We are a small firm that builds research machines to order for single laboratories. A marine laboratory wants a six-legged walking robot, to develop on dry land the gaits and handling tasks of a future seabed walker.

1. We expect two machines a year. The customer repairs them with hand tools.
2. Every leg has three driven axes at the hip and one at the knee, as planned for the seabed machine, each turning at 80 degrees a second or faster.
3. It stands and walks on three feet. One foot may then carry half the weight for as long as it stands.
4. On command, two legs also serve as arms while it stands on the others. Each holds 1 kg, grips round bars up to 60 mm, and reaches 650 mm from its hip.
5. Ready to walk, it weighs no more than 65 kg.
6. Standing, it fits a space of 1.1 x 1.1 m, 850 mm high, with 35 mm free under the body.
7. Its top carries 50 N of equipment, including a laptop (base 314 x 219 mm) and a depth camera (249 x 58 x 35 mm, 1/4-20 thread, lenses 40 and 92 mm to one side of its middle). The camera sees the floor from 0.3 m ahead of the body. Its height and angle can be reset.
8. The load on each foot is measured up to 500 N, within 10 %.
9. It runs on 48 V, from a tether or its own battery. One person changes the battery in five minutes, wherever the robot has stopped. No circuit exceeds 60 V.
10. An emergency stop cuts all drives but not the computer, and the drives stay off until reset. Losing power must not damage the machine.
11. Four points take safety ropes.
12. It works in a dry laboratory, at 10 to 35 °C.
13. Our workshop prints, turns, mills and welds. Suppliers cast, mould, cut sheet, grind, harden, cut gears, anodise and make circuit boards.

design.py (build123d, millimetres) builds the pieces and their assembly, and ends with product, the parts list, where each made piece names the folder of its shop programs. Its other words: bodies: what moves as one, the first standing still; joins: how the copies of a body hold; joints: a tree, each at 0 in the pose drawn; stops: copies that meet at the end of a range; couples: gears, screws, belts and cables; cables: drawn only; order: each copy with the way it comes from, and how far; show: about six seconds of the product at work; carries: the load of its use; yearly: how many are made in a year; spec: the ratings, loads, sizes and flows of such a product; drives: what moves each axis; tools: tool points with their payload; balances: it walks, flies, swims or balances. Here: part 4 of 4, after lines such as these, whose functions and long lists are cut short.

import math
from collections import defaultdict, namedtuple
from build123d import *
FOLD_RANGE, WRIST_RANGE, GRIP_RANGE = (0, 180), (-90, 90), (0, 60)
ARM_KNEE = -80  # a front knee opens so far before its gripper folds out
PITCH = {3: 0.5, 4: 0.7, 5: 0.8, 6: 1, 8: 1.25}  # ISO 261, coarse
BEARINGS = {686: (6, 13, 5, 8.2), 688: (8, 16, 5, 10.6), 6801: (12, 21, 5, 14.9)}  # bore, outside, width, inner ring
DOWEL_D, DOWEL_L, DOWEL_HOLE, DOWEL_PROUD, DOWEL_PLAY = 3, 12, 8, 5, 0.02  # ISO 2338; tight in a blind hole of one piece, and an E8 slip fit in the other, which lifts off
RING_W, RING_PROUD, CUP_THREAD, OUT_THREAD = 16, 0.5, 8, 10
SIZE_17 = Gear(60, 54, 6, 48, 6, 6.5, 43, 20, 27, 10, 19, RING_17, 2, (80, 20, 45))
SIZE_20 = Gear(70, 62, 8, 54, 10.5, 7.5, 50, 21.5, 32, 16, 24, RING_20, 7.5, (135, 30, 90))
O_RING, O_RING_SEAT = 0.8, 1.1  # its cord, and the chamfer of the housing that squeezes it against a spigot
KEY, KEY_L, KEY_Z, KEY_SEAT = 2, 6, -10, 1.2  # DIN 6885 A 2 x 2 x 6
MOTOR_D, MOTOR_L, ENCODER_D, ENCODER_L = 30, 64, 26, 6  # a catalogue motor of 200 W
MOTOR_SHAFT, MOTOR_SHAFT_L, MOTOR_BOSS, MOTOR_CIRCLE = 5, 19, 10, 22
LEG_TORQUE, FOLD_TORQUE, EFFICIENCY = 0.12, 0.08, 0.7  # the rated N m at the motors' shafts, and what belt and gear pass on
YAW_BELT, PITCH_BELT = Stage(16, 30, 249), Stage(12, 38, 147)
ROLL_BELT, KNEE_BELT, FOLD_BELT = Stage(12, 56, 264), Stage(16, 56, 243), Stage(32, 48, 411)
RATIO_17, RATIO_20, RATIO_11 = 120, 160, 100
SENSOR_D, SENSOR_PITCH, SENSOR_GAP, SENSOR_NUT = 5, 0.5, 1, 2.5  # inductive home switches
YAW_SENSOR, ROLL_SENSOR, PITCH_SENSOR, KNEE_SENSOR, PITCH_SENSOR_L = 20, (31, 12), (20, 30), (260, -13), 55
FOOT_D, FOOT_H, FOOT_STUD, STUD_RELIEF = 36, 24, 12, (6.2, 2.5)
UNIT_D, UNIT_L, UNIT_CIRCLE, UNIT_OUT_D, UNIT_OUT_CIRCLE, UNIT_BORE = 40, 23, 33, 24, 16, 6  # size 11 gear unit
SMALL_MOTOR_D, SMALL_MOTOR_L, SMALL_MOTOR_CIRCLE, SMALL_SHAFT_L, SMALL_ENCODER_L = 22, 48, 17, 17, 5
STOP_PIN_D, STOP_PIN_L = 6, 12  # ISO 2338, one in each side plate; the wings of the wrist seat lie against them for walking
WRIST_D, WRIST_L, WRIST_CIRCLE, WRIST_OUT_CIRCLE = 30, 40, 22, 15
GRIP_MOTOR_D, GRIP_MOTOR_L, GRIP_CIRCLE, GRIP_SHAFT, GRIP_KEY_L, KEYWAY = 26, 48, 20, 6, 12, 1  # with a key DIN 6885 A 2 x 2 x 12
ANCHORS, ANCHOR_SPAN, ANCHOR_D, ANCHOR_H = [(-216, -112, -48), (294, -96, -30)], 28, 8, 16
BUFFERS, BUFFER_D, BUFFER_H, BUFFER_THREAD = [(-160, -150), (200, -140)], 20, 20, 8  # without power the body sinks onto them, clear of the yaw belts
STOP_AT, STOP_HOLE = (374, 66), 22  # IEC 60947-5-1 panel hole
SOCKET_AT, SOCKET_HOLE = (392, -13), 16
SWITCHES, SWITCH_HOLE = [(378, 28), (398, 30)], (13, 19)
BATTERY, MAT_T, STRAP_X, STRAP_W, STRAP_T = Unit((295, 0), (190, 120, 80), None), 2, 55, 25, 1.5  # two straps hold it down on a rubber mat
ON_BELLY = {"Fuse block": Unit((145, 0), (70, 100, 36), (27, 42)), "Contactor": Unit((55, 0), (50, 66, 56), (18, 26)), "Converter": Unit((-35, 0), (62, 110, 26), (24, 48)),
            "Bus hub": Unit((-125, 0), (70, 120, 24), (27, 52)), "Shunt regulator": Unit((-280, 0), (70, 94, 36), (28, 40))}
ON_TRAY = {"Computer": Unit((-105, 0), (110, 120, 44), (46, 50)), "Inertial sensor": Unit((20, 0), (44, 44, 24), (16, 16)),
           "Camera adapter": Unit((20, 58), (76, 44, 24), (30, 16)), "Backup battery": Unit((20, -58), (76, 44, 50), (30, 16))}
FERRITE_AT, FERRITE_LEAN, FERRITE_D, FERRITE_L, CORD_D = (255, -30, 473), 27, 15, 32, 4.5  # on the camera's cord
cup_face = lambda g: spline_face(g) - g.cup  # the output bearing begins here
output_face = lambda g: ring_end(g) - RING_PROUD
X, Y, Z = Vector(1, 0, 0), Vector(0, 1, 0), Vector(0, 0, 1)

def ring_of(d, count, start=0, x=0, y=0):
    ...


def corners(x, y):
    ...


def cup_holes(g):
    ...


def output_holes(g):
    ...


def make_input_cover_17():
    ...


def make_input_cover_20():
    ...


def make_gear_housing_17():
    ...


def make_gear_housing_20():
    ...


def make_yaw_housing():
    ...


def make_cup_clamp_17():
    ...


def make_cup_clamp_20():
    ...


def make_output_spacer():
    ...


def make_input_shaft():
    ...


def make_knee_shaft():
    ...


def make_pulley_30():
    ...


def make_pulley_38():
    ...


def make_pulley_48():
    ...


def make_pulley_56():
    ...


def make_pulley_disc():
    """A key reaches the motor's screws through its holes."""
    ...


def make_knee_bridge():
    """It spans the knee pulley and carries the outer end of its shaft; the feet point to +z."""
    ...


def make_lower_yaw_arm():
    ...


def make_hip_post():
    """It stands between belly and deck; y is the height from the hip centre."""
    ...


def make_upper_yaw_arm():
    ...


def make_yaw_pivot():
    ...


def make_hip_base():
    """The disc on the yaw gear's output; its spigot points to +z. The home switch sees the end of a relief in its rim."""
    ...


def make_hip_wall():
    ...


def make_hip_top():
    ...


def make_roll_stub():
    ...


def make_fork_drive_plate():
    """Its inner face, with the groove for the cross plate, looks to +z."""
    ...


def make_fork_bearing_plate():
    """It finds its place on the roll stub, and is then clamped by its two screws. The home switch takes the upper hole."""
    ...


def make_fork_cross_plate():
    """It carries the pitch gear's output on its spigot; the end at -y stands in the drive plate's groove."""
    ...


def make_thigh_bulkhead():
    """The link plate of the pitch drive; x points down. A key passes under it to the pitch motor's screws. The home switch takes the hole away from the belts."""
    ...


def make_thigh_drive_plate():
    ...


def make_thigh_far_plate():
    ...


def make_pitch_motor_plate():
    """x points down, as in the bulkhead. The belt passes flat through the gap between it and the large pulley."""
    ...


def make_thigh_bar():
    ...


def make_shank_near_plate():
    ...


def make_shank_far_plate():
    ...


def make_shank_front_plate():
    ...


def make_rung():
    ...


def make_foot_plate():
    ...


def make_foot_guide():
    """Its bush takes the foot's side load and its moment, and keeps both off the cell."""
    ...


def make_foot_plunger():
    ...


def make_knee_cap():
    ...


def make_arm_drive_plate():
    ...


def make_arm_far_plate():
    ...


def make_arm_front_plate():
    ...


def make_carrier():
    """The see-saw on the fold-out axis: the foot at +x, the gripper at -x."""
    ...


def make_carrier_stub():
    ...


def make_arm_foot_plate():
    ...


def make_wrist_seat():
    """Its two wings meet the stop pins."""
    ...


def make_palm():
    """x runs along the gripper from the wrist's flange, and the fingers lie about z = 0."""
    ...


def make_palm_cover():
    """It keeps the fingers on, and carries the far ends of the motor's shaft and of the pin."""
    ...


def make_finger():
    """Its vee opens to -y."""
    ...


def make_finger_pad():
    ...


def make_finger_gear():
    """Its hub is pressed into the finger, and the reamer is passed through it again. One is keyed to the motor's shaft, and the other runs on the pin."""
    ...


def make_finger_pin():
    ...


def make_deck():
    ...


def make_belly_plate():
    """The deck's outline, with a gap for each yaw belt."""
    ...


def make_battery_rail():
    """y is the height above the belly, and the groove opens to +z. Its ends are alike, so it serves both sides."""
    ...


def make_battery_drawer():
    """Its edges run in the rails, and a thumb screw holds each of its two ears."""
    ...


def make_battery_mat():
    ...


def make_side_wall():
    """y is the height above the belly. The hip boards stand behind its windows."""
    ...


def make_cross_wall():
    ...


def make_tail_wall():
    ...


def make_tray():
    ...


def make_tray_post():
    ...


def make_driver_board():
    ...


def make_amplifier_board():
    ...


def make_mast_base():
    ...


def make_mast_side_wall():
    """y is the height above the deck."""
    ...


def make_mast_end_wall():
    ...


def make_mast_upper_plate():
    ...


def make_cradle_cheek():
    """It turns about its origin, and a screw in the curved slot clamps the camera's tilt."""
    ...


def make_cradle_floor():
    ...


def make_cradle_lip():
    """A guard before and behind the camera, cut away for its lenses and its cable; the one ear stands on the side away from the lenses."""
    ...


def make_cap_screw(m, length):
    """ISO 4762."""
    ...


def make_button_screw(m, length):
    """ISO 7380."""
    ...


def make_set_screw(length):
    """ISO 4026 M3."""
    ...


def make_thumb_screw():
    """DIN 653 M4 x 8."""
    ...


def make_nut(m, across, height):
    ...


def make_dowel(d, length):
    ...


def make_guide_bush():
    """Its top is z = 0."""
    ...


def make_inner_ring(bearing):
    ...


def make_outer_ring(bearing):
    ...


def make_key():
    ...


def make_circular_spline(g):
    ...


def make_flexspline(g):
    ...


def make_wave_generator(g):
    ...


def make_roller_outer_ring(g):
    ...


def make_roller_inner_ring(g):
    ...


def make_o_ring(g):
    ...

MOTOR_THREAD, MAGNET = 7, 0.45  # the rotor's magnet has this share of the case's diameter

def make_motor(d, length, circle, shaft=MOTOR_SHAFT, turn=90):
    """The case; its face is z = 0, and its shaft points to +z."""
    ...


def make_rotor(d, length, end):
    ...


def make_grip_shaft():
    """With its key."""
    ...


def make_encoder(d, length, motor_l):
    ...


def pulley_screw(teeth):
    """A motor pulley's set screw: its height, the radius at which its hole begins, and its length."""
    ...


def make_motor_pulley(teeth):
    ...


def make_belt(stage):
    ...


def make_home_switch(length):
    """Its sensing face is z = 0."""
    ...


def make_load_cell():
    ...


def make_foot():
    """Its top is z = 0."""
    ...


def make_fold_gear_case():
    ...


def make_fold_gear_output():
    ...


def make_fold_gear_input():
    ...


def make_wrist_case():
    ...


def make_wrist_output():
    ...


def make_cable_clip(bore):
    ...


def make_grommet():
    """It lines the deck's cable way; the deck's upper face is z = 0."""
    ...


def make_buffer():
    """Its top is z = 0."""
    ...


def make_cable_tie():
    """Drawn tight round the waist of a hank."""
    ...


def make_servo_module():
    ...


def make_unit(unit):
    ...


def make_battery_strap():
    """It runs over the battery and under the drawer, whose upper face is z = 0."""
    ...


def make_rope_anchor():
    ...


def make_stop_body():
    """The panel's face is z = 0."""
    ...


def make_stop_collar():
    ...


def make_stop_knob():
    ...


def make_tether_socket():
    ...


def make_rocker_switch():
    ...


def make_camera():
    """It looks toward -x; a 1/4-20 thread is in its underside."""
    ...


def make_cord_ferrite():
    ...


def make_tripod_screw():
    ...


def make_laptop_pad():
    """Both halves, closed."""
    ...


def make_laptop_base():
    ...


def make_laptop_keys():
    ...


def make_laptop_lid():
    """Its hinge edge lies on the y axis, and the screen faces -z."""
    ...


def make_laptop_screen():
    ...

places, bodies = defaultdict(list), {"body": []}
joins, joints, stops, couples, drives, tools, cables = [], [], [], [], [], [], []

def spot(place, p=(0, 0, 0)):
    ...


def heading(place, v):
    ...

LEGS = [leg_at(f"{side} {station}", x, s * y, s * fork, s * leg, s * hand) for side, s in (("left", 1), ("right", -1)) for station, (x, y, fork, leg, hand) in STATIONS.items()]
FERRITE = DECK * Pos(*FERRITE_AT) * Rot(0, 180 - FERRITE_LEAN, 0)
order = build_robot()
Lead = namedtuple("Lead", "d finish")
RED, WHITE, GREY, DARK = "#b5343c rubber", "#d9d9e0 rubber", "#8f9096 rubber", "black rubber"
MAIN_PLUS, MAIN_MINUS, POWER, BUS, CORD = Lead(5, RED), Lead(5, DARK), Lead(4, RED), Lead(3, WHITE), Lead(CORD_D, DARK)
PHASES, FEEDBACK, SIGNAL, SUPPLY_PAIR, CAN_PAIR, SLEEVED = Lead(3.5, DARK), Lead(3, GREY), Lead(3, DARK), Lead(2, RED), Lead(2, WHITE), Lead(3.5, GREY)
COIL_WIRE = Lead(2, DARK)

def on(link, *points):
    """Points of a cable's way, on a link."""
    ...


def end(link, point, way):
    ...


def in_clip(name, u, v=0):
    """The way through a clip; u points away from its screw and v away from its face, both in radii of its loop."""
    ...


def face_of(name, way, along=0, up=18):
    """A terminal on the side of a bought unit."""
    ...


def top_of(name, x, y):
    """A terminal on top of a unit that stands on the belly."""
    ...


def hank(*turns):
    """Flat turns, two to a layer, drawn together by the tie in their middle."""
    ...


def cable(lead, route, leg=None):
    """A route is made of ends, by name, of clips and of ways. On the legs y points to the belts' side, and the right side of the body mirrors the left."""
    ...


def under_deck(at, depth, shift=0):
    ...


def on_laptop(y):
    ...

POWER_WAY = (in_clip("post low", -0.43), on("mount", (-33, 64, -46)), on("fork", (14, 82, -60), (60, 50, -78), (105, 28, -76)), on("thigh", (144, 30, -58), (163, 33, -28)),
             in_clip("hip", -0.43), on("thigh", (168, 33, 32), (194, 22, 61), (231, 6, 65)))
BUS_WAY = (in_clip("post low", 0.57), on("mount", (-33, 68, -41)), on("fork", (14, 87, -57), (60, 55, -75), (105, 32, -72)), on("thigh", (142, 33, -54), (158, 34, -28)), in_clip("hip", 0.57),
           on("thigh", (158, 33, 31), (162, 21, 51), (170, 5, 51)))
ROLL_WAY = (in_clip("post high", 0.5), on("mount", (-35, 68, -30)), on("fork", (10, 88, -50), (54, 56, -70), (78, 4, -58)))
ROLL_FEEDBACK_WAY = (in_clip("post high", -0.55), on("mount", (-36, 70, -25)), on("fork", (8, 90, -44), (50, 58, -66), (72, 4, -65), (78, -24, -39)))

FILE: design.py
LEG_CABLES = [
    (CAN_PAIR, "thigh bus", on("thigh", (181, -8, 52), (203, -26, 46), (223, -32, 32)), in_clip("knee", -0.55, 0.15), on("thigh", (266, -47, 30), (300, -55, 28)),
     on("shank", (-24, -56, 11), (6, -53, 26)), in_clip("shank", -0.55, 0.15), on("shank", (60, -47, 33), (47, -39, 58)), on("board", (40, -2, 60)), hank(2, 3, 4, 5),
     on("board", (53, -7, 64), (44, -9, 60)), "amplifier bus"),
    (SUPPLY_PAIR, "thigh bus", on("thigh", (181, -6, 54), (203, -23, 50), (223, -32, 35)), in_clip("knee", 0.55, 0.15), on("thigh", (266, -47, 33), (300, -55, 31)),
     on("shank", (-27, -56, 11), (6, -53, 29)), in_clip("shank", 0.55, 0.15), on("shank", (58, -49, 35), (43, -41, 56)), on("board", (41, 8, 52)), hank(0, 1),
     on("board", (55, -6, 67), (42, -9, 63)), "amplifier bus"),
    (PHASES, "pitch motor", on("thigh", (223, 28, -33), (207, 38, -20), (204, 43, 18), (218, 34, 49), (229, 19, 55)), "thigh motor A"),
    (PHASES, "knee motor", on("thigh", (208, -35, 8), (204, -42, 24), (214, -42, 49), (227, -24, 60)), "thigh motor B"),
    (FEEDBACK, "pitch encoder", on("thigh", (233, -25, -34), (210, -34, -28), (190, -37, -2), (184, -34, 32), (182, -7, 50)), "thigh feedback A"),
    (FEEDBACK, "knee encoder", on("thigh", (209, -44, 4), (197, -42, 16), (193, -35, 41), (184, -19, 49)), "thigh feedback B"),
    (SIGNAL, "pitch switch", on("thigh", (169, -21, 35), (178, -23, 48), (192, -13, 57), (195, 3, 57), (185, 11, 50)), "thigh feedback A"),
    (SIGNAL, "knee switch", on("thigh", (256, 10, -15), (243, 17, -16), (222, 16, -13), (204, 4, -5), (198, -19, -1), (194, -34, 16), (188, -32, 40), (182, -17, 48)), "thigh feedback B"),
    (SIGNAL, "roll switch", on("fork", (41, -71, 10), (62, -67, 4), (76, -48, 0)), "roll inlet"),
    (SIGNAL, "yaw switch", on("mount", (-94, 26, -30), (-93, 24, -9), (-91, 8, -4)), "yaw inlet"),
]
FOOT_CABLES = [
    (SIGNAL, "cell", on("shank", (290, -4, 8), (230, -4, 8), (170, -4, 20)), on("board", (147, -7, 39), (129, -11, 59), (115, -10, 60)), "amplifier cell"),
]
ARM_CABLES = [  # the last five hang in one loop outside the shank, which lets the gripper fold out
    (PHASES, "fold motor", on("shank", (119, -16, 6), (106, -7, -3), (97, 3, 4)), "shank motor A"),
    (FEEDBACK, "fold encoder", on("shank", (121, -25, 12), (90, -21, 4), (55, -3, 7)), "shank feedback A"),
    (POWER, "thigh power", on("thigh", (241, -8, 61), (223, -21, 64), (214, -33, 47), (223, -37, 34)), in_clip("knee", 0, -0.43), on("thigh", (268, -45, 28), (300, -58, 25)),
     on("shank", (-29, -58, 12), (3, -51, 30)), in_clip("shank", 0, -0.43), on("shank", (67, -51, 7), (85, -47, -14), (107, -25, -14), (112, -9, 0)), "shank power"),
    (BUS, "thigh bus", on("thigh", (185, -9, 49), (208, -28, 46), (221, -40, 31)), in_clip("knee", 0, 0.57), on("thigh", (266, -51, 31), (300, -61, 29)),
     on("shank", (-26, -63, 11), (6, -57, 28)), in_clip("shank", 0, 0.57), on("shank", (61, -49, 21), (70, -33, 15), (56, -15, 8), (40, -7, 13)), "shank bus"),
    (SLEEVED, "shank motor B", on("shank", (94, -18, 1), (93, -36, -10), (99, -52, -3), (113, -52, 14)), in_clip("loop", -0.5, -0.35),
     on("shank", (155, -50, 36), (164, -50, 78), (201, -50, 114), (255, -50, 124), (313, -50, 106), (350, -45, 69), (332, -28, 44)),
     on("carrier", (300, -23, 38), (273, -12, 42), (258, -7, 34)), "wrist motor"),
    (SLEEVED, "shank feedback B", on("shank", (52, -17, 13), (73, -25, 14), (88, -38, 15), (106, -49, 17)), in_clip("loop", -0.5, 0.35),
     on("shank", (155, -54, 36), (164, -53, 78), (202, -55, 114), (255, -56, 124), (313, -54, 106), (348, -50, 69), (329, -27, 45)),
     on("carrier", (300, -18, 40), (271, -11, 47), (251, -7, 36)), "wrist encoder"),
    (SLEEVED, "amplifier cell", on("board", (127, -6, 94)), on("shank", (109, -52, 68), (111, -49, 32)), in_clip("loop", 0.6),
     on("shank", (163, -53, 35), (168, -52, 74), (205, -52, 106), (255, -52, 116), (309, -52, 98), (341, -49, 66), (346, -38, 38)), on("carrier", (334, -27, 12), (324, -22, -5)), "arm cell"),
    (SLEEVED, "shank bus", on("shank", (44, -13, 8), (65, -27, 17), (84, -42, 19), (112, -51, 22)), in_clip("loop", 0.2, 0.6),
     on("shank", (158, -52, 37), (167, -56, 76), (203, -54, 110), (255, -54, 120), (311, -54, 102), (344, -49, 70), (332, -26, 50)), on("carrier", (300, -23, 44), (270, -12, 53)),
     on("palm", (238, 4, 52)), "grip bus"),
    (PHASES, "shank power", on("shank", (101, -8, 5), (91, -19, 4), (90, -33, 16), (104, -47, 21)), in_clip("loop", 0.2, -0.6),
     on("shank", (162, -47, 36), (165, -50, 75), (203, -50, 110), (255, -50, 120), (311, -50, 101), (345, -44, 70), (334, -22, 50)), on("carrier", (300, -19, 47), (273, -8, 52)),
     on("palm", (237, 7, 56)), "grip power"),
]
HIP_CABLES = {
    "front": [
        (POWER, face_of("Fuse block", -Y, -24), on("body", (100, -92, 84), (30, -108, 86), (-90, -112, 96), (-160, -140, 118)), "hip power"),
        (POWER, face_of("Fuse block", -Y, -24, 28), on("body", (100, -95, 94), (30, -110, 96), (-90, -116, 104), (-180, -142, 126)), *POWER_WAY, "thigh power"),
        (BUS, face_of("Bus hub", -Y, -24, 16), on("body", (-146, -86, 85), (-122, -132, 94), (-104, -165, 120)), "hip bus"),
        (BUS, "hip bus", on("body", (-107, -175, 126), (-150, -150, 138), (-196, -158, 138)), *BUS_WAY, "thigh bus"),
        (PHASES, "hip motor A", on("body", (-169, -160, 138), (-196, -158, 144)), *ROLL_WAY, "roll motor"),
        (FEEDBACK, "hip feedback A", on("body", (-115, -177, 136), (-155, -158, 148), (-197, -160, 150)), *ROLL_FEEDBACK_WAY, "roll encoder"),
        (PHASES, "hip motor B", on("body", (-168, -150, 108), (-196, -114, 117)), "yaw motor"),
        (FEEDBACK, "hip feedback B", on("body", (-115, -172, 111), (-165, -122, 128), (-204, -110, 135)), "yaw encoder"),
    ],

    "middle": [
        (POWER, face_of("Fuse block", -Y, 0), on("body", (140, -85, 90), (116, -130, 117)), "hip power"),
        (POWER, face_of("Fuse block", -Y, 0, 28), on("body", (136, -84, 99), (80, -116, 119), (50, -142, 128)), *POWER_WAY, "thigh power"),
        (BUS, face_of("Bus hub", -Y, 0, 16), on("body", (-112, -84, 88), (-60, -98, 106), (40, -100, 108), (160, -114, 126), (183, -142, 124)), "hip bus"),
        (BUS, "hip bus", on("body", (177, -140, 126), (110, -126, 138), (56, -142, 137)), *BUS_WAY, "thigh bus"),
        (PHASES, "hip motor A", on("body", (113, -140, 136), (64, -143, 143)), *ROLL_WAY, "roll motor"),
        (FEEDBACK, "hip feedback A", on("body", (171, -144, 136), (110, -133, 146), (58, -146, 149)), *ROLL_FEEDBACK_WAY, "roll encoder"),
        (PHASES, "hip motor B", on("body", (112, -134, 108), (50, -108, 116), (9, -112, 123)), "yaw motor"),
        (FEEDBACK, "hip feedback B", on("body", (169, -138, 112), (90, -112, 128), (11, -116, 137)), "yaw encoder"),
    ],
    "rear": [
        (POWER, face_of("Fuse block", -Y, 24), on("body", (160, -84, 94), (122, -112, 148), (114, -140, 171)), "hip power"),
        (POWER, face_of("Fuse block", -Y, 24, 28), on("body", (180, -76, 100), (236, -92, 123)), *POWER_WAY, "thigh power"),
        (BUS, face_of("Bus hub", -Y, 24, 16), on("body", (-88, -80, 92), (-40, -94, 126), (50, -104, 152), (160, -118, 178), (183, -142, 176)), "hip bus"),
        (BUS, "hip bus", on("body", (190, -138, 168), (218, -104, 146), (248, -104, 137)), *BUS_WAY, "thigh bus"),
        (PHASES, "hip motor A", on("body", (134, -136, 182), (200, -100, 156), (246, -102, 143)), *ROLL_WAY, "roll motor"),
        (FEEDBACK, "hip feedback A", on("body", (184, -142, 180), (216, -108, 160), (248, -106, 149)), *ROLL_FEEDBACK_WAY, "roll encoder"),
        (PHASES, "hip motor B", on("body", (132, -130, 158), (210, -84, 134), (282, -73, 125)), "yaw motor"),
        (FEEDBACK, "hip feedback B", on("body", (184, -136, 160), (230, -84, 144), (285, -77, 137)), "yaw encoder"),
    ],
}
over_battery = lambda y: on("body", (407, y, 136), (405, y, 158), (384, y, 170), (300, y, 168), (205, y, 165), (170, y, 140))
BODY_CABLES = [
    (MAIN_PLUS, face_of("Battery", X, 8, 46), over_battery(8), top_of("Fuse block", 20, 8)),
    (MAIN_MINUS, face_of("Battery", X, -2, 46), over_battery(-2), top_of("Fuse block", 20, -2)),
    (MAIN_PLUS, face_of("Fuse block", -X, 15), face_of("Contactor", X, 15)),
    (MAIN_PLUS, face_of("Contactor", X, -15), face_of("Fuse block", -X, -15)),
    (POWER, face_of("Fuse block", -X, 42), face_of("Converter", X, 42)),
    (POWER, face_of("Fuse block", -X, -42, 8), on("body", (84, -54, 72), (40, -70, 71), (-150, -71, 71), (-192, -52, 86), (-214, -23, 96)), face_of("Shunt regulator", X, -10, 28)),
    (Lead(6, DARK), under_deck(SOCKET_AT, 16), on("body", (383, -15, 188), (345, -22, 178), (220, -30, 171), (172, -34, 144)), top_of("Fuse block", 20, -34)),
    (COIL_WIRE, top_of("Fuse block", 20, 42), on("body", (172, 43, 140), (210, 46, 165), (330, 52, 167), (366, 59, 168)), under_deck(STOP_AT, 42, -5)),
    (COIL_WIRE, under_deck(STOP_AT, 42, 5), on("body", (377, 66, 169), (381, 47, 174), (378, 35, 192)), under_deck(SWITCHES[0], 16, 5)),
    (COIL_WIRE, under_deck(STOP_AT, 42, 5), on("body", (365, 70, 169), (330, 62, 171), (210, 54, 169), (125, 32, 126)), face_of("Contactor", X, 24, 44)),
    (COIL_WIRE, under_deck(SWITCHES[0], 16, -5), on("body", (371, 23, 192), (340, 22, 180), (210, 20, 172), (125, 16, 126)), face_of("Contactor", X, 14, 44)),
    (COIL_WIRE, face_of("Contactor", X, 0, 30), face_of("Fuse block", -X, 0, 30)),
    (COIL_WIRE, top_of("Converter", 20, 38), on("body", (0, 38, 122), (100, 38, 138), (205, 30, 176), (345, 28, 184), (390, 25, 188)), under_deck(SWITCHES[1], 16, -5)),
    (COIL_WIRE, top_of("Converter", 20, 46), on("body", (0, 46, 122), (100, 46, 138), (205, 38, 176), (345, 39, 184), (390, 36, 188)), under_deck(SWITCHES[1], 16, 5)),
    (POWER, face_of("Converter", -X, 0, 14), face_of("Bus hub", X, 0, 14)),
    (BUS, face_of("Bus hub", -X, -15, 14), on("body", (-182, -15, 92), (-192, -15, 135), (-184, -15, 170)), face_of("Computer", -X, -15, 24)),
    (CORD, face_of("Bus hub", -X, 15, 14), on("body", (-182, 15, 92), (-192, 15, 135), (-184, 15, 170)), face_of("Computer", -X, 15, 24)),
    (BUS, face_of("Computer", X, 0, 12), face_of("Inertial sensor", -X, 0, 12)),
    (BUS, face_of("Computer", X, 30, 30), on("body", (40, 26, 192), (92, 18, 207), (96, 14, 236), (62, 16, 238)), on_laptop(16)),
    (CORD, "camera", on("body", (226, -23, 740)), *[end("body", spot(FERRITE, (0, 0, s * FERRITE_L / 2)), Vector(heading(FERRITE, Z))) for s in (-1, 1)],
     on("body", (269, -31, 660), (267, -32, 620), (263, -36, 570), (268, -50, 520), (256, -62, 486), (232, -60, 436), (200, -60, 383), (160, -61, 346), (122, -48, 300), (108, -14, 240), (104, 10, 200), (90, 44, 178)),
     face_of("Camera adapter", X, -10, 12)),
    (BUS, top_of("Bus hub", 20, 45), on("body", (-96, 62, 118), (-76, 98, 142), (-54, 98, 167), (-38, 73, 169)), face_of("Camera adapter", -X, 10, 12)),
    (BUS, top_of("Bus hub", 20, -45), on("body", (-96, -62, 118), (-76, -98, 142), (-54, -98, 167), (-38, -73, 169)), face_of("Backup battery", -X, -10, 12)),
    (BUS, face_of("Camera adapter", -Y, 28, 14), on("body", (56, 17, 181), (84, -6, 196), (94, -14, 226), (72, -16, 240)), on_laptop(-16)),
]
cables += [cable(lead, route) for lead, *route in BODY_CABLES]
for leg in LEGS:
    station = leg.name.split()[1]
    cables += [cable(lead, route, leg) for lead, *route in LEG_CABLES + (ARM_CABLES if station == "front" else FOOT_CABLES) + HIP_CABLES[station]]


# ================================================================ the pieces
BLACK, BLUE, BRIGHT = "#17181a anodised aluminium", "#16308c anodised aluminium", "aluminium"
A7075, A6061 = "aluminium 7075-T6", "aluminium 6061-T6"


def made(material, finish, *names):
    return {name: {"folder": name.lower().replace(" ", "_"), "material": material, "finish": finish} for name in names}


def bought(name, finish, material, grams, **more):
    return {"bought": name, "finish": finish, "material": material, "grams": grams} | more


def tapped(points, z, m, depth, pitch=None):
    return [{"male": False, "d": m, "pitch": pitch or PITCH[m], "from": [x, y, z], "to": [x, y, z + depth]} for x, y in points]


def threaded(d, pitch, start, end):
    return [{"male": True, "d": d, "pitch": pitch, "from": [0, 0, start], "to": [0, 0, end]}]


def gear_set(size, g, ratio):
    gear = f"strain wave gear set size {size}, {ratio}:1, high-torque cup type"
    ring = f"crossed-roller output bearing CSF-{size}, {g.ring.bore} x {g.ring.d} x {RING_W + RING_PROUD}, sealed, for a tilting moment of {g.ring.tilt} N m"
    return {f"Circular spline {size}": bought(gear, "steel", "steel", g.grams[0]),
            f"Flexspline {size}": bought(gear, "steel", "steel", g.grams[1]),
            f"Wave generator {size}": bought(gear, "steel", "steel", g.grams[2]),
            f"Roller outer ring {size}": bought(ring, "blackened steel", "steel", g.ring.grams[0]),
            f"Roller inner ring {size}": bought(ring, "blackened steel", "steel", g.ring.grams[1],
                                                threads=tapped(cup_holes(g), cup_face(g), 5, -CUP_THREAD) + tapped(output_holes(g), output_face(g), g.ring.out_m, OUT_THREAD)),
            f"O-ring {size}": bought(f"O-ring {g.pilot} x {O_RING:g} NBR 70", "black rubber", "rubber NBR", 0.1)}


def fastener(name):
    # Cap screws are of grade 12.9. Every thread takes medium thread locker, and each input cover and output bearing flange sealant; neither is listed
    standard = {"cap": "ISO4762", "button": "ISO7380", "set": "ISO4026", "nut": "ISO4032"}[name.lower().removeprefix("bright ").split()[0]]
    return {"bought": f"{standard} {name.split()[-1]}", "finish": "stainless steel" if name.startswith("Bright") else "blackened steel"}


LEG_MOTOR = f"brushless servo motor {MOTOR_D} x {MOTOR_L}, 48 V 200 W, {LEG_TORQUE} N m, with Hall sensors and 1000-line encoder"
FOLD_MOTOR = f"brushless planetary gear motor {SMALL_MOTOR_D} x {SMALL_MOTOR_L}, 48 V 25 W, 3.9:1, {FOLD_TORQUE} N m, with Hall sensors and 1000-line encoder"
GRIP_MOTOR = f"brushless planetary gear motor {GRIP_MOTOR_D} x {GRIP_MOTOR_L}, 48 V 10 W, 330:1, 2 N m, with keyed shaft and built-in CAN controller"
FOLD_GEAR, WRIST = "strain wave gearbox size 11, 100:1, with input shaft and output flange", "strain wave servo actuator size 8, 48 V 20 W, 100:1, with encoder and home sensor"
STOP, COMPUTER = "emergency stop button 22 mm, 60 V 6 A, twist to release", "13 inch laptop"
ELECTRICS = {"Fuse block": ("fuse block 58 V with precharge and tether diode: main 60 A, tether 25 A, six legs 15 A, logic 3 A, coil 1 A", "black plastic", 260),
             "Contactor": ("DC contactor 48 V 100 A, 48 V coil, with one normally open auxiliary contact", "black plastic", 400), "Converter": ("DC-DC converter 48 V to 12 V 100 W", "aluminium", 320),
             "Shunt regulator": ("shunt regulator 56 V 300 W", "aluminium", 340), "Computer": ("PC/104 computer 12 V 15 W with six CAN ports", "aluminium", 620), "Inertial sensor": ("six-axis inertial sensor 12 V 1 W, CAN", "#c8571b paint", 70),
             "Bus hub": ("12 V fuse panel and six-way CAN hub: 1 A for each leg bus, 3 A each for computer and camera", "black plastic", 160),
             "Camera adapter": ("Kinect adapter, 12 V in, USB 3 out", "black plastic", 90),
             "Backup battery": ("12 V buffer module with lithium iron phosphate cells, 1.1 Ah 10 A, fused, switches off after 60 s", "black plastic", 260)}
pieces = (
    made(A7075, BLACK, "Lower yaw arm", "Hip post", "Upper yaw arm", "Yaw pivot", "Hip base", "Hip wall", "Hip top", "Roll stub", "Fork drive plate", "Fork bearing plate", "Fork cross plate", "Thigh bulkhead",
         "Thigh drive plate", "Thigh far plate", "Pitch motor plate", "Thigh bar", "Knee bridge", "Knee cap", "Shank near plate", "Shank far plate", "Shank front plate", "Foot plate", "Arm drive plate", "Arm far plate",
         "Arm front plate", "Carrier", "Carrier stub", "Arm foot plate", "Wrist seat", "Palm", "Palm cover", "Finger", "Input cover 17", "Gear housing 17", "Gear housing 20", "Output spacer", "Foot guide")
    | made(A7075, "#5d6066 anodised aluminium", "Input cover 20") | made(A7075, BRIGHT, "Yaw housing", "Pulley 30", "Pulley 38", "Pulley 48", "Pulley 56") | made(A6061, BRIGHT, "Rung", "Tray", "Tray post", "Pulley disc")
    | made(A6061, "#26282b anodised aluminium", "Deck") | made(A6061, BLACK, "Belly plate", "Battery drawer", "Battery rail", "Side wall", "Cross wall", "Tail wall")
    | made(A6061, BLUE, "Mast base", "Mast side wall", "Mast end wall", "Mast upper plate", "Cradle cheek", "Cradle floor", "Cradle lip")
    | made("alloy steel 42CrMo4", "blackened steel", "Input shaft", "Knee shaft", "Finger pin", "Cup clamp 17", "Cup clamp 20") | made("case-hardening steel 16MnCr5", "blackened steel", "Foot plunger")
    | made("brass C360", "brass", "Finger gear")
    | made("rubber NBR", "black rubber", "Finger pad", "Battery mat") | made("FR4", "#1f8a55 plastic", "Driver board", "Amplifier board")
    | gear_set(17, SIZE_17, RATIO_17) | gear_set(20, SIZE_20, RATIO_20)
    | {f"{ring} ring {size}": {"bought": f"BEARING {size}"} for ring in ("Inner", "Outer") for size in BEARINGS}
    | {f"{name} belt": bought(f"toothed belt HTD {stage.length}-3M-6", "black rubber", "rubber", round(stage.length / 65)) for name, stage in
       (("Yaw", YAW_BELT), ("Roll", ROLL_BELT), ("Pitch", PITCH_BELT), ("Knee", KNEE_BELT), ("Fold", FOLD_BELT))}
    | {f"Motor pulley {teeth}": bought(f"toothed pulley HTD 3M, {teeth} teeth, two flanges, bore 5{more}", BRIGHT, "aluminium", grams,
                                       threads=[{"male": False, "d": 3, "pitch": 0.5, "from": [mouth, 0, z], "to": [MOTOR_SHAFT / 2, 0, z]}])
       for teeth, grams, more in ((ROLL_BELT.small, 3, ", with hub"), (KNEE_BELT.small, 4, ""), (FOLD_BELT.small, 16, ", two holes in the web")) for z, mouth, _ in [pulley_screw(teeth)]}
    | {f"Home switch {length}": bought(f"inductive proximity switch M5 x {length}, 12 V, 3 mm on steel and aluminium alike", "stainless steel", "stainless steel", 6, threads=threaded(SENSOR_D, SENSOR_PITCH, 0, length)) for length in (30, 45, PITCH_SENSOR_L)}
    | {f"Cable clip {bore}": bought(f"nylon P-clip {bore} mm, for M3", "black plastic", "plastic", bore / 10) for bore in (4, 7, 10)}
    | {name: bought(ELECTRICS[name][0], ELECTRICS[name][1], "plastic" if "plastic" in ELECTRICS[name][1] else "aluminium", ELECTRICS[name][2], threads=tapped(corners(*unit.screws), 0, 4, 11))
       for name, unit in (ON_BELLY | ON_TRAY).items()}
    | {"Leg motor": bought(LEG_MOTOR, "stainless steel", "steel", 255, threads=tapped(ring_of(MOTOR_CIRCLE, 2, 90), 0, 3, -MOTOR_THREAD)),
       "Leg rotor": bought(LEG_MOTOR, "steel", "steel", 45), "Encoder": bought(LEG_MOTOR, "black plastic", "plastic", 12),
       "Fold motor": bought(FOLD_MOTOR, "stainless steel", "steel", 95, threads=tapped(ring_of(SMALL_MOTOR_CIRCLE, 2, 90), 0, 3, -MOTOR_THREAD)), "Fold rotor": bought(FOLD_MOTOR, "steel", "steel", 24),
       "Fold encoder": bought(FOLD_MOTOR, "black plastic", "plastic", 4),
       "Grip motor": bought(GRIP_MOTOR, "blackened steel", "steel", 110, threads=tapped(ring_of(GRIP_CIRCLE, 2), 0, 3, -MOTOR_THREAD)), "Grip shaft": bought(GRIP_MOTOR, "steel", "steel", 25),
       "Fold gear": bought(FOLD_GEAR, "blackened steel", "steel", 100, threads=tapped(ring_of(UNIT_CIRCLE, 4, 45), 0, 3, -MOTOR_THREAD)),
       "Fold gear output": bought(FOLD_GEAR, "steel", "steel", 35, threads=tapped(ring_of(UNIT_OUT_CIRCLE, 4, 45), -UNIT_L, 3, 8)), "Fold gear input": bought(FOLD_GEAR, "steel", "steel", 11),
       "Wrist actuator": bought(WRIST, "blackened steel", "steel", 130, threads=tapped(ring_of(WRIST_CIRCLE, 4, 45), 0, 3, 8)),
       "Wrist flange": bought(WRIST, "steel", "steel", 25, threads=tapped(ring_of(WRIST_OUT_CIRCLE, 2, 90), WRIST_L, 3, -8)),
       "Battery": bought("lithium-ion battery pack 48 V 8 Ah, with protection, thermistor and 60 A plug", "#2a4f9e plastic", "plastic", 3400),
       "Battery strap": bought("hook-and-loop strap 25 x 500", "black fabric", "fabric", 10),
       "Switch nut": bought("lock nut M5 x 0.5", "stainless steel", "stainless steel", 0.4, threads=tapped([(0, 0)], 0, SENSOR_D, SENSOR_NUT, SENSOR_PITCH)),
       "Key": bought(f"parallel key DIN 6885 A {KEY} x {KEY} x {KEY_L}", "steel", "steel", 0.2),
       "Guide bush": bought("linear plain bush 10 x 19 x 29, aluminium shell with PTFE liner, for 20 MPa", BRIGHT, "aluminium", 16),
       "Thumb screw": bought("knurled thumb screw DIN 653 M4 x 8", "stainless steel", "stainless steel", 6, threads=threaded(4, PITCH[4], 0, -8)),
       "Load cell": bought("flanged button load cell 1 kN, 350 ohm", "stainless steel", "stainless steel", 36),
       "Foot": bought("rubber ball foot 36 mm, 70 Shore A, with M8 insert", "black rubber", "rubber", 36, threads=tapped([(0, 0)], 0, 8, -FOOT_STUD - 2)),
       "Cable tie": bought("cable tie 3.6 x 100", "white plastic", "plastic", 0.3),
       "Dowel": {"bought": f"ISO2338 {DOWEL_D}x{DOWEL_L}"}, "Stop pin": {"bought": f"ISO2338 {STOP_PIN_D}x{STOP_PIN_L}"},
       "Grommet": bought("oblong rubber grommet 40 x 60, for 3 mm sheet", "black rubber", "rubber", 3),
       "Buffer": bought("rubber buffer 20 x 20, with M5 insert", "black rubber", "rubber", 12, threads=tapped([(0, 0)], 0, 5, -BUFFER_THREAD)),
       "Servo module": bought("two-axis brushless servo module 60 V, 10 A (20 A peak), CAN, solder pins", "#d8cba4 plastic", "aluminium", 28),
       "Rope anchor": bought("bow eye 28 mm, tapped M4", "blackened steel", "steel", 22, threads=tapped(ring_of(ANCHOR_SPAN, 2), 0, 4, 10.5)),
       "Stop button": bought(STOP, "#8e2a26 plastic", "plastic", 40, threads=threaded(STOP_HOLE, 1, 0, -14)), "Stop collar": bought(STOP, "#e0b020 plastic", "plastic", 4),
       "Stop knob": bought(STOP, "#d8342a plastic", "plastic", 12),
       "Stop button nut": bought("panel nut M22 x 1", "black plastic", "plastic", 3, threads=tapped([(0, 0)], 0, STOP_HOLE, 5, 1)),
       "Tether socket": bought("circular power socket M16, 2 poles, 60 V 30 A, with its plug", "nickel", "brass", 45, threads=threaded(SOCKET_HOLE, 1, 0, -16)),
       "Socket nut": bought("panel nut M16 x 1", "nickel", "brass", 4, threads=tapped([(0, 0)], 0, SOCKET_HOLE, 4, 1)),
       "Rocker switch": bought("snap-in rocker switch 13 x 19, 60 V 6 A", "#b8362e plastic", "plastic", 6),
       "Reset switch": bought("snap-in rocker switch 13 x 19, momentary, normally open, 60 V 6 A", "#b8362e plastic", "plastic", 6),
       "Depth camera": bought("Kinect v2 depth camera 12 V 15 W", "#55575a plastic", "plastic", 690, threads=tapped([(0, 0)], 0, 6.35, 8, 1.27)),
       "Cord ferrite": bought("clip-on ferrite 15 x 32, for a cord of 4.5 mm", "black plastic", "plastic", 12),
       "Tripod screw": bought("camera screw 1/4-20 x 12", "stainless steel", "stainless steel", 5, threads=threaded(6.35, 1.27, 0, -12)),
       "Laptop pad": bought("self-adhesive hook-and-loop pad 25 x 50, both halves", "black fabric", "fabric", 3),
       "Laptop": bought(COMPUTER, "aluminium", "aluminium", 1150, prop=True), "Laptop lid": bought(COMPUTER, "#77736f paint", "aluminium", 330, prop=True),
       "Laptop keys": bought(COMPUTER, "white plastic", "plastic", 30, prop=True), "Laptop screen": bought(COMPUTER, "#c9c4d2 plastic", "plastic", 60, prop=True)}
    | {name: fastener(name) for name in places if "screw M" in name or name.startswith("Nut")})

GAIT = ["right front", "left middle", "right rear", "left front", "right middle", "left rear"]
STRIDE, LIFT, BRACE = 14, 14, 50
forward = lambda name: -1 if name.startswith("left") else 1
show = []
for name in GAIT:
    show.append({"move": {f"{name} yaw": forward(name) * STRIDE / 2, f"{name} roll": LIFT, f"{name} knee": -LIFT / 2, f"{name} pitch": -forward(name) * 6}, "seconds": 0.2})
    show.append({"move": {f"{name} yaw": forward(name) * STRIDE, f"{name} roll": 0, f"{name} knee": 0, f"{name} pitch": 0}, "seconds": 0.2})
arms = lambda **angles: {f"{side} front {joint}": angle for side in ("left", "right") for joint, angle in angles.items()}
show.append({"move": {f"{name} yaw": 0 for name in GAIT}, "seconds": 0.5})
for name in ("left middle", "right middle"):  # they step ahead of the centre of mass, before the front feet leave the ground
    show.append({"move": {f"{name} yaw": forward(name) * BRACE / 2, f"{name} roll": LIFT, f"{name} knee": -LIFT / 2}, "seconds": 0.2})
    show.append({"move": {f"{name} yaw": forward(name) * BRACE, f"{name} roll": 0, f"{name} knee": 0}, "seconds": 0.2})
show += [{"move": arms(knee=ARM_KNEE) | {"left front yaw": -30, "right front yaw": 30}, "seconds": 0.9},
         {"move": arms(fold=FOLD_RANGE[1]), "seconds": 2},
         {"move": arms(wrist=90, grip=50) | {"left front pitch": -20, "right front pitch": 20}, "seconds": 0.85},
         {"move": arms(grip=5), "seconds": 0.75}]
show = [step | {"move": moves} for step in show if (moves := {k: v for k, v in step["move"].items() if any(j["name"] == k for j in joints)})]


def copies(piece, shape):
    return [Compound(shape.wrapped.Moved(place.wrapped)) for place in places[piece]]


if __name__ == "__main__":
    assembly = Compound(children=[
        *copies("Belly plate", make_belly_plate()),  # Belly plate
        *copies("Buffer", make_buffer()),  # Buffer
        *copies("Fuse block", make_unit(ON_BELLY["Fuse block"])),  # Fuse block
        *copies("Contactor", make_unit(ON_BELLY["Contactor"])),  # Contactor
        *copies("Converter", make_unit(ON_BELLY["Converter"])),  # Converter
        *copies("Bus hub", make_unit(ON_BELLY["Bus hub"])),  # Bus hub
        *copies("Shunt regulator", make_unit(ON_BELLY["Shunt regulator"])),  # Shunt regulator
        *copies("Battery rail", make_battery_rail()),  # Battery rail
        *copies("Tray post", make_tray_post()),  # Tray post
        *copies("Tray", make_tray()),  # Tray
        *copies("Computer", make_unit(ON_TRAY["Computer"])),  # Computer
        *copies("Inertial sensor", make_unit(ON_TRAY["Inertial sensor"])),  # Inertial sensor
        *copies("Camera adapter", make_unit(ON_TRAY["Camera adapter"])),  # Camera adapter
        *copies("Backup battery", make_unit(ON_TRAY["Backup battery"])),  # Backup battery
        *copies("Input cover 17", make_input_cover_17()),  # Input cover 17
        *copies("Outer ring 688", make_outer_ring(BEARINGS[688])),  # Outer ring 688
        *copies("Inner ring 688", make_inner_ring(BEARINGS[688])),  # Inner ring 688
        *copies("Input shaft", make_input_shaft()),  # Input shaft
        *copies("Key", make_key()),  # Key
        *copies("Wave generator 17", make_wave_generator(SIZE_17)),  # Wave generator 17
        *copies("Circular spline 17", make_circular_spline(SIZE_17)),  # Circular spline 17
        *copies("Flexspline 17", make_flexspline(SIZE_17)),  # Flexspline 17
        *copies("O-ring 17", make_o_ring(SIZE_17)),  # O-ring 17
        *copies("Yaw housing", make_yaw_housing()),  # Yaw housing
        *copies("Roller outer ring 17", make_roller_outer_ring(SIZE_17)),  # Roller outer ring 17
        *copies("Roller inner ring 17", make_roller_inner_ring(SIZE_17)),  # Roller inner ring 17
        *copies("Cup clamp 17", make_cup_clamp_17()),  # Cup clamp 17
        *copies("Lower yaw arm", make_lower_yaw_arm()),  # Lower yaw arm
        *copies("Pulley 30", make_pulley_30()),  # Pulley 30
        *copies("Leg motor", make_motor(MOTOR_D, MOTOR_L, MOTOR_CIRCLE)),  # Leg motor
        *copies("Leg rotor", make_rotor(MOTOR_D, MOTOR_L, MOTOR_SHAFT_L)),  # Leg rotor
        *copies("Encoder", make_encoder(ENCODER_D, ENCODER_L, MOTOR_L)),  # Encoder
        *copies("Motor pulley 16", make_motor_pulley(KNEE_BELT.small)),  # Motor pulley 16
        *copies("Yaw belt", make_belt(YAW_BELT)),  # Yaw belt
        *copies("Hip base", make_hip_base()),  # Hip base
        *copies("Hip wall", make_hip_wall()),  # Hip wall
        *copies("Dowel", make_dowel(DOWEL_D, DOWEL_L)),  # Dowel
        *copies("Input cover 20", make_input_cover_20()),  # Input cover 20
        *copies("Wave generator 20", make_wave_generator(SIZE_20)),  # Wave generator 20
        *copies("Circular spline 20", make_circular_spline(SIZE_20)),  # Circular spline 20
        *copies("Flexspline 20", make_flexspline(SIZE_20)),  # Flexspline 20
        *copies("O-ring 20", make_o_ring(SIZE_20)),  # O-ring 20
        *copies("Gear housing 20", make_gear_housing_20()),  # Gear housing 20
        *copies("Roller outer ring 20", make_roller_outer_ring(SIZE_20)),  # Roller outer ring 20
        *copies("Roller inner ring 20", make_roller_inner_ring(SIZE_20)),  # Roller inner ring 20
        *copies("Cup clamp 20", make_cup_clamp_20()),  # Cup clamp 20
        *copies("Output spacer", make_output_spacer()),  # Output spacer
        *copies("Fork drive plate", make_fork_drive_plate()),  # Fork drive plate
        *copies("Pulley 48", make_pulley_48()),  # Pulley 48
        *copies("Motor pulley 12", make_motor_pulley(ROLL_BELT.small)),  # Motor pulley 12
        *copies("Pulley disc", make_pulley_disc()),  # Pulley disc
        *copies("Roll belt", make_belt(ROLL_BELT)),  # Roll belt
        *copies("Roll stub", make_roll_stub()),  # Roll stub
        *copies("Hip top", make_hip_top()),  # Hip top
        *copies("Outer ring 6801", make_outer_ring(BEARINGS[6801])),  # Outer ring 6801
        *copies("Inner ring 6801", make_inner_ring(BEARINGS[6801])),  # Inner ring 6801
        *copies("Hip post", make_hip_post()),  # Hip post
        *copies("Upper yaw arm", make_upper_yaw_arm()),  # Upper yaw arm
        *copies("Home switch 45", make_home_switch(45)),  # Home switch 45
        *copies("Switch nut", make_nut(SENSOR_D, 7, SENSOR_NUT)),  # Switch nut
        *copies("Cable clip 7", make_cable_clip(7)),  # Cable clip 7
        *copies("Yaw pivot", make_yaw_pivot()),  # Yaw pivot
        *copies("Gear housing 17", make_gear_housing_17()),  # Gear housing 17
        *copies("Thigh bulkhead", make_thigh_bulkhead()),  # Thigh bulkhead
        *copies("Pulley 38", make_pulley_38()),  # Pulley 38
        *copies("Knee shaft", make_knee_shaft()),  # Knee shaft
        *copies("Thigh drive plate", make_thigh_drive_plate()),  # Thigh drive plate
        *copies("Pulley 56", make_pulley_56()),  # Pulley 56
        *copies("Knee belt", make_belt(KNEE_BELT)),  # Knee belt
        *copies("Knee bridge", make_knee_bridge()),  # Knee bridge
        *copies("Outer ring 686", make_outer_ring(BEARINGS[686])),  # Outer ring 686
        *copies("Inner ring 686", make_inner_ring(BEARINGS[686])),  # Inner ring 686
        *copies("Pitch motor plate", make_pitch_motor_plate()),  # Pitch motor plate
        *copies("Thigh bar", make_thigh_bar()),  # Thigh bar
        *copies("Pitch belt", make_belt(PITCH_BELT)),  # Pitch belt
        *copies("Thigh far plate", make_thigh_far_plate()),  # Thigh far plate
        *copies("Home switch 30", make_home_switch(30)),  # Home switch 30
        *copies("Home switch 55", make_home_switch(PITCH_SENSOR_L)),  # Home switch 55
        *copies("Driver board", make_driver_board()),  # Driver board
        *copies("Servo module", make_servo_module()),  # Servo module
        *copies("Fork cross plate", make_fork_cross_plate()),  # Fork cross plate
        *copies("Fork bearing plate", make_fork_bearing_plate()),  # Fork bearing plate
        *copies("Arm drive plate", make_arm_drive_plate()),  # Arm drive plate
        *copies("Stop pin", make_dowel(STOP_PIN_D, STOP_PIN_L)),  # Stop pin
        *copies("Fold gear", make_fold_gear_case()),  # Fold gear
        *copies("Fold gear output", make_fold_gear_output()),  # Fold gear output
        *copies("Fold gear input", make_fold_gear_input()),  # Fold gear input
        *copies("Fold motor", make_motor(SMALL_MOTOR_D, SMALL_MOTOR_L, SMALL_MOTOR_CIRCLE)),  # Fold motor
        *copies("Fold rotor", make_rotor(SMALL_MOTOR_D, SMALL_MOTOR_L, SMALL_SHAFT_L)),  # Fold rotor
        *copies("Fold encoder", make_encoder(SMALL_MOTOR_D, SMALL_ENCODER_L, SMALL_MOTOR_L)),  # Fold encoder
        *copies("Motor pulley 32", make_motor_pulley(FOLD_BELT.small)),  # Motor pulley 32
        *copies("Fold belt", make_belt(FOLD_BELT)),  # Fold belt
        *copies("Carrier", make_carrier()),  # Carrier
        *copies("Arm foot plate", make_arm_foot_plate()),  # Arm foot plate
        *copies("Guide bush", make_guide_bush()),  # Guide bush
        *copies("Foot guide", make_foot_guide()),  # Foot guide
        *copies("Foot plunger", make_foot_plunger()),  # Foot plunger
        *copies("Load cell", make_load_cell()),  # Load cell
        *copies("Foot", make_foot()),  # Foot
        *copies("Wrist seat", make_wrist_seat()),  # Wrist seat
        *copies("Wrist actuator", make_wrist_case()),  # Wrist actuator
        *copies("Wrist flange", make_wrist_output()),  # Wrist flange
        *copies("Palm", make_palm()),  # Palm
        *copies("Grip motor", make_motor(GRIP_MOTOR_D, GRIP_MOTOR_L, GRIP_CIRCLE, GRIP_SHAFT, 0)),  # Grip motor
        *copies("Grip shaft", make_grip_shaft()),  # Grip shaft
        *copies("Finger pin", make_finger_pin()),  # Finger pin
        *copies("Finger", make_finger()),  # Finger
        *copies("Finger pad", make_finger_pad()),  # Finger pad
        *copies("Finger gear", make_finger_gear()),  # Finger gear
        *copies("Palm cover", make_palm_cover()),  # Palm cover
        *copies("Carrier stub", make_carrier_stub()),  # Carrier stub
        *copies("Arm front plate", make_arm_front_plate()),  # Arm front plate
        *copies("Amplifier board", make_amplifier_board()),  # Amplifier board
        *copies("Arm far plate", make_arm_far_plate()),  # Arm far plate
        *copies("Cable clip 10", make_cable_clip(10)),  # Cable clip 10
        *copies("Knee cap", make_knee_cap()),  # Knee cap
        *copies("Cable tie", make_cable_tie()),  # Cable tie
        *copies("Cable clip 4", make_cable_clip(4)),  # Cable clip 4
        *copies("Shank far plate", make_shank_far_plate()),  # Shank far plate
        *copies("Shank front plate", make_shank_front_plate()),  # Shank front plate
        *copies("Rung", make_rung()),  # Rung
        *copies("Foot plate", make_foot_plate()),  # Foot plate
        *copies("Shank near plate", make_shank_near_plate()),  # Shank near plate
        *copies("Side wall", make_side_wall()),  # Side wall
        *copies("Cross wall", make_cross_wall()),  # Cross wall
        *copies("Tail wall", make_tail_wall()),  # Tail wall
        *copies("Deck", make_deck()),  # Deck
        *copies("Rope anchor", make_rope_anchor()),  # Rope anchor
        *copies("Stop button", make_stop_body()),  # Stop button
        *copies("Stop collar", make_stop_collar()),  # Stop collar
        *copies("Stop knob", make_stop_knob()),  # Stop knob
        *copies("Stop button nut", make_nut(STOP_HOLE, 27, 5)),  # Stop button nut
        *copies("Tether socket", make_tether_socket()),  # Tether socket
        *copies("Socket nut", make_nut(SOCKET_HOLE, 19, 4)),  # Socket nut
        *copies("Reset switch", make_rocker_switch()),  # Reset switch
        *copies("Rocker switch", make_rocker_switch()),  # Rocker switch
        *copies("Grommet", make_grommet()),  # Grommet
        *copies("Mast base", make_mast_base()),  # Mast base
        *copies("Mast end wall", make_mast_end_wall()),  # Mast end wall
        *copies("Mast side wall", make_mast_side_wall()),  # Mast side wall
        *copies("Mast upper plate", make_mast_upper_plate()),  # Mast upper plate
        *copies("Cradle floor", make_cradle_floor()),  # Cradle floor
        *copies("Cradle cheek", make_cradle_cheek()),  # Cradle cheek
        *copies("Cradle lip", make_cradle_lip()),  # Cradle lip
        *copies("Depth camera", make_camera()),  # Depth camera
        *copies("Tripod screw", make_tripod_screw()),  # Tripod screw
        *copies("Battery drawer", make_battery_drawer()),  # Battery drawer
        *copies("Battery mat", make_battery_mat()),  # Battery mat
        *copies("Battery", make_unit(BATTERY)),  # Battery
        *copies("Battery strap", make_battery_strap()),  # Battery strap
        *copies("Thumb screw", make_thumb_screw()),  # Thumb screw
        *copies("Cord ferrite", make_cord_ferrite()),  # Cord ferrite
        *copies("Laptop pad", make_laptop_pad()),  # Laptop pad
        *copies("Laptop", make_laptop_base()),  # Laptop
        *copies("Laptop keys", make_laptop_keys()),  # Laptop keys
        *copies("Laptop lid", make_laptop_lid()),  # Laptop lid
        *copies("Laptop screen", make_laptop_screen()),  # Laptop screen
        *copies("Button screw M5x10", make_button_screw(5, 10)),  # Button screw M5x10
        *copies("Button screw M4x12", make_button_screw(4, 12)),  # Button screw M4x12
        *copies("Cap screw M3x25", make_cap_screw(3, 25)),  # Cap screw M3x25
        *copies("Cap screw M5x12", make_cap_screw(5, 12)),  # Cap screw M5x12
        *copies("Button screw M3x25", make_button_screw(3, 25)),  # Button screw M3x25
        *copies("Set screw M3x4", make_set_screw(4)),  # Set screw M3x4
        *copies("Set screw M3x3", make_set_screw(3)),  # Set screw M3x3
        *copies("Button screw M3x10", make_button_screw(3, 10)),  # Button screw M3x10
        *copies("Cap screw M4x12", make_cap_screw(4, 12)),  # Cap screw M4x12
        *copies("Cap screw M3x30", make_cap_screw(3, 30)),  # Cap screw M3x30
        *copies("Cap screw M6x30", make_cap_screw(6, 30)),  # Cap screw M6x30
        *copies("Cap screw M4x16", make_cap_screw(4, 16)),  # Cap screw M4x16
        *copies("Cap screw M5x16", make_cap_screw(5, 16)),  # Cap screw M5x16
        *copies("Button screw M3x6", make_button_screw(3, 6)),  # Button screw M3x6
        *copies("Bright cap screw M3x8", make_cap_screw(3, 8)),  # Bright cap screw M3x8
        *copies("Cap screw M3x22", make_cap_screw(3, 22)),  # Cap screw M3x22
        *copies("Cap screw M3x12", make_cap_screw(3, 12)),  # Cap screw M3x12
        *copies("Cap screw M3x10", make_cap_screw(3, 10)),  # Cap screw M3x10
        *copies("Cap screw M3x18", make_cap_screw(3, 18)),  # Cap screw M3x18
        *copies("Cap screw M3x16", make_cap_screw(3, 16)),  # Cap screw M3x16
        *copies("Button screw M3x12", make_button_screw(3, 12)),  # Button screw M3x12
        *copies("Cap screw M3x6", make_cap_screw(3, 6)),  # Cap screw M3x6
        *copies("Nut M3", make_nut(3, 5.5, 2.4)),  # Nut M3
        *copies("Button screw M3x30", make_button_screw(3, 30)),  # Button screw M3x30
        *copies("Button screw M3x16", make_button_screw(3, 16)),  # Button screw M3x16
        *copies("Button screw M4x8", make_button_screw(4, 8)),  # Button screw M4x8
        *copies("Cap screw M3x8", make_cap_screw(3, 8)),  # Cap screw M3x8
        *copies("Button screw M4x10", make_button_screw(4, 10)),  # Button screw M4x10
        *copies("Button screw M4x14", make_button_screw(4, 14)),  # Button screw M4x14

        *copies("Nut M4", make_nut(4, 7, 3.2)),  # Nut M4
        *copies("Button screw M5x12", make_button_screw(5, 12)),  # Button screw M5x12
        *copies("Nut M5", make_nut(5, 8, 4.7)),  # Nut M5
        *copies("Bright button screw M4x12", make_button_screw(4, 12)),  # Bright button screw M4x12
    ])

product = {
    "name": "Little Crabster LCR200 six-legged walking robot",
    "yearly": 2,
    "pieces": {name: pieces[name] for name in places},
    "bodies": bodies,
    "joins": joins,
    "joints": joints,
    "stops": stops,
    "couples": couples,
    "drives": drives,
    "tools": tools,
    "balances": True,
    "cables": cables,
    "order": order,
    "show": show,
    "carries": [{"on": ["Deck-1"], "newtons": 50}],
    "spec": {"grams": 56300, "volts": 48,
             "loads": [{"on": "Foot-2", "newtons": 295, "way": [0, 0, 1]}]},  # on three feet, a middle one bears half the robot
}
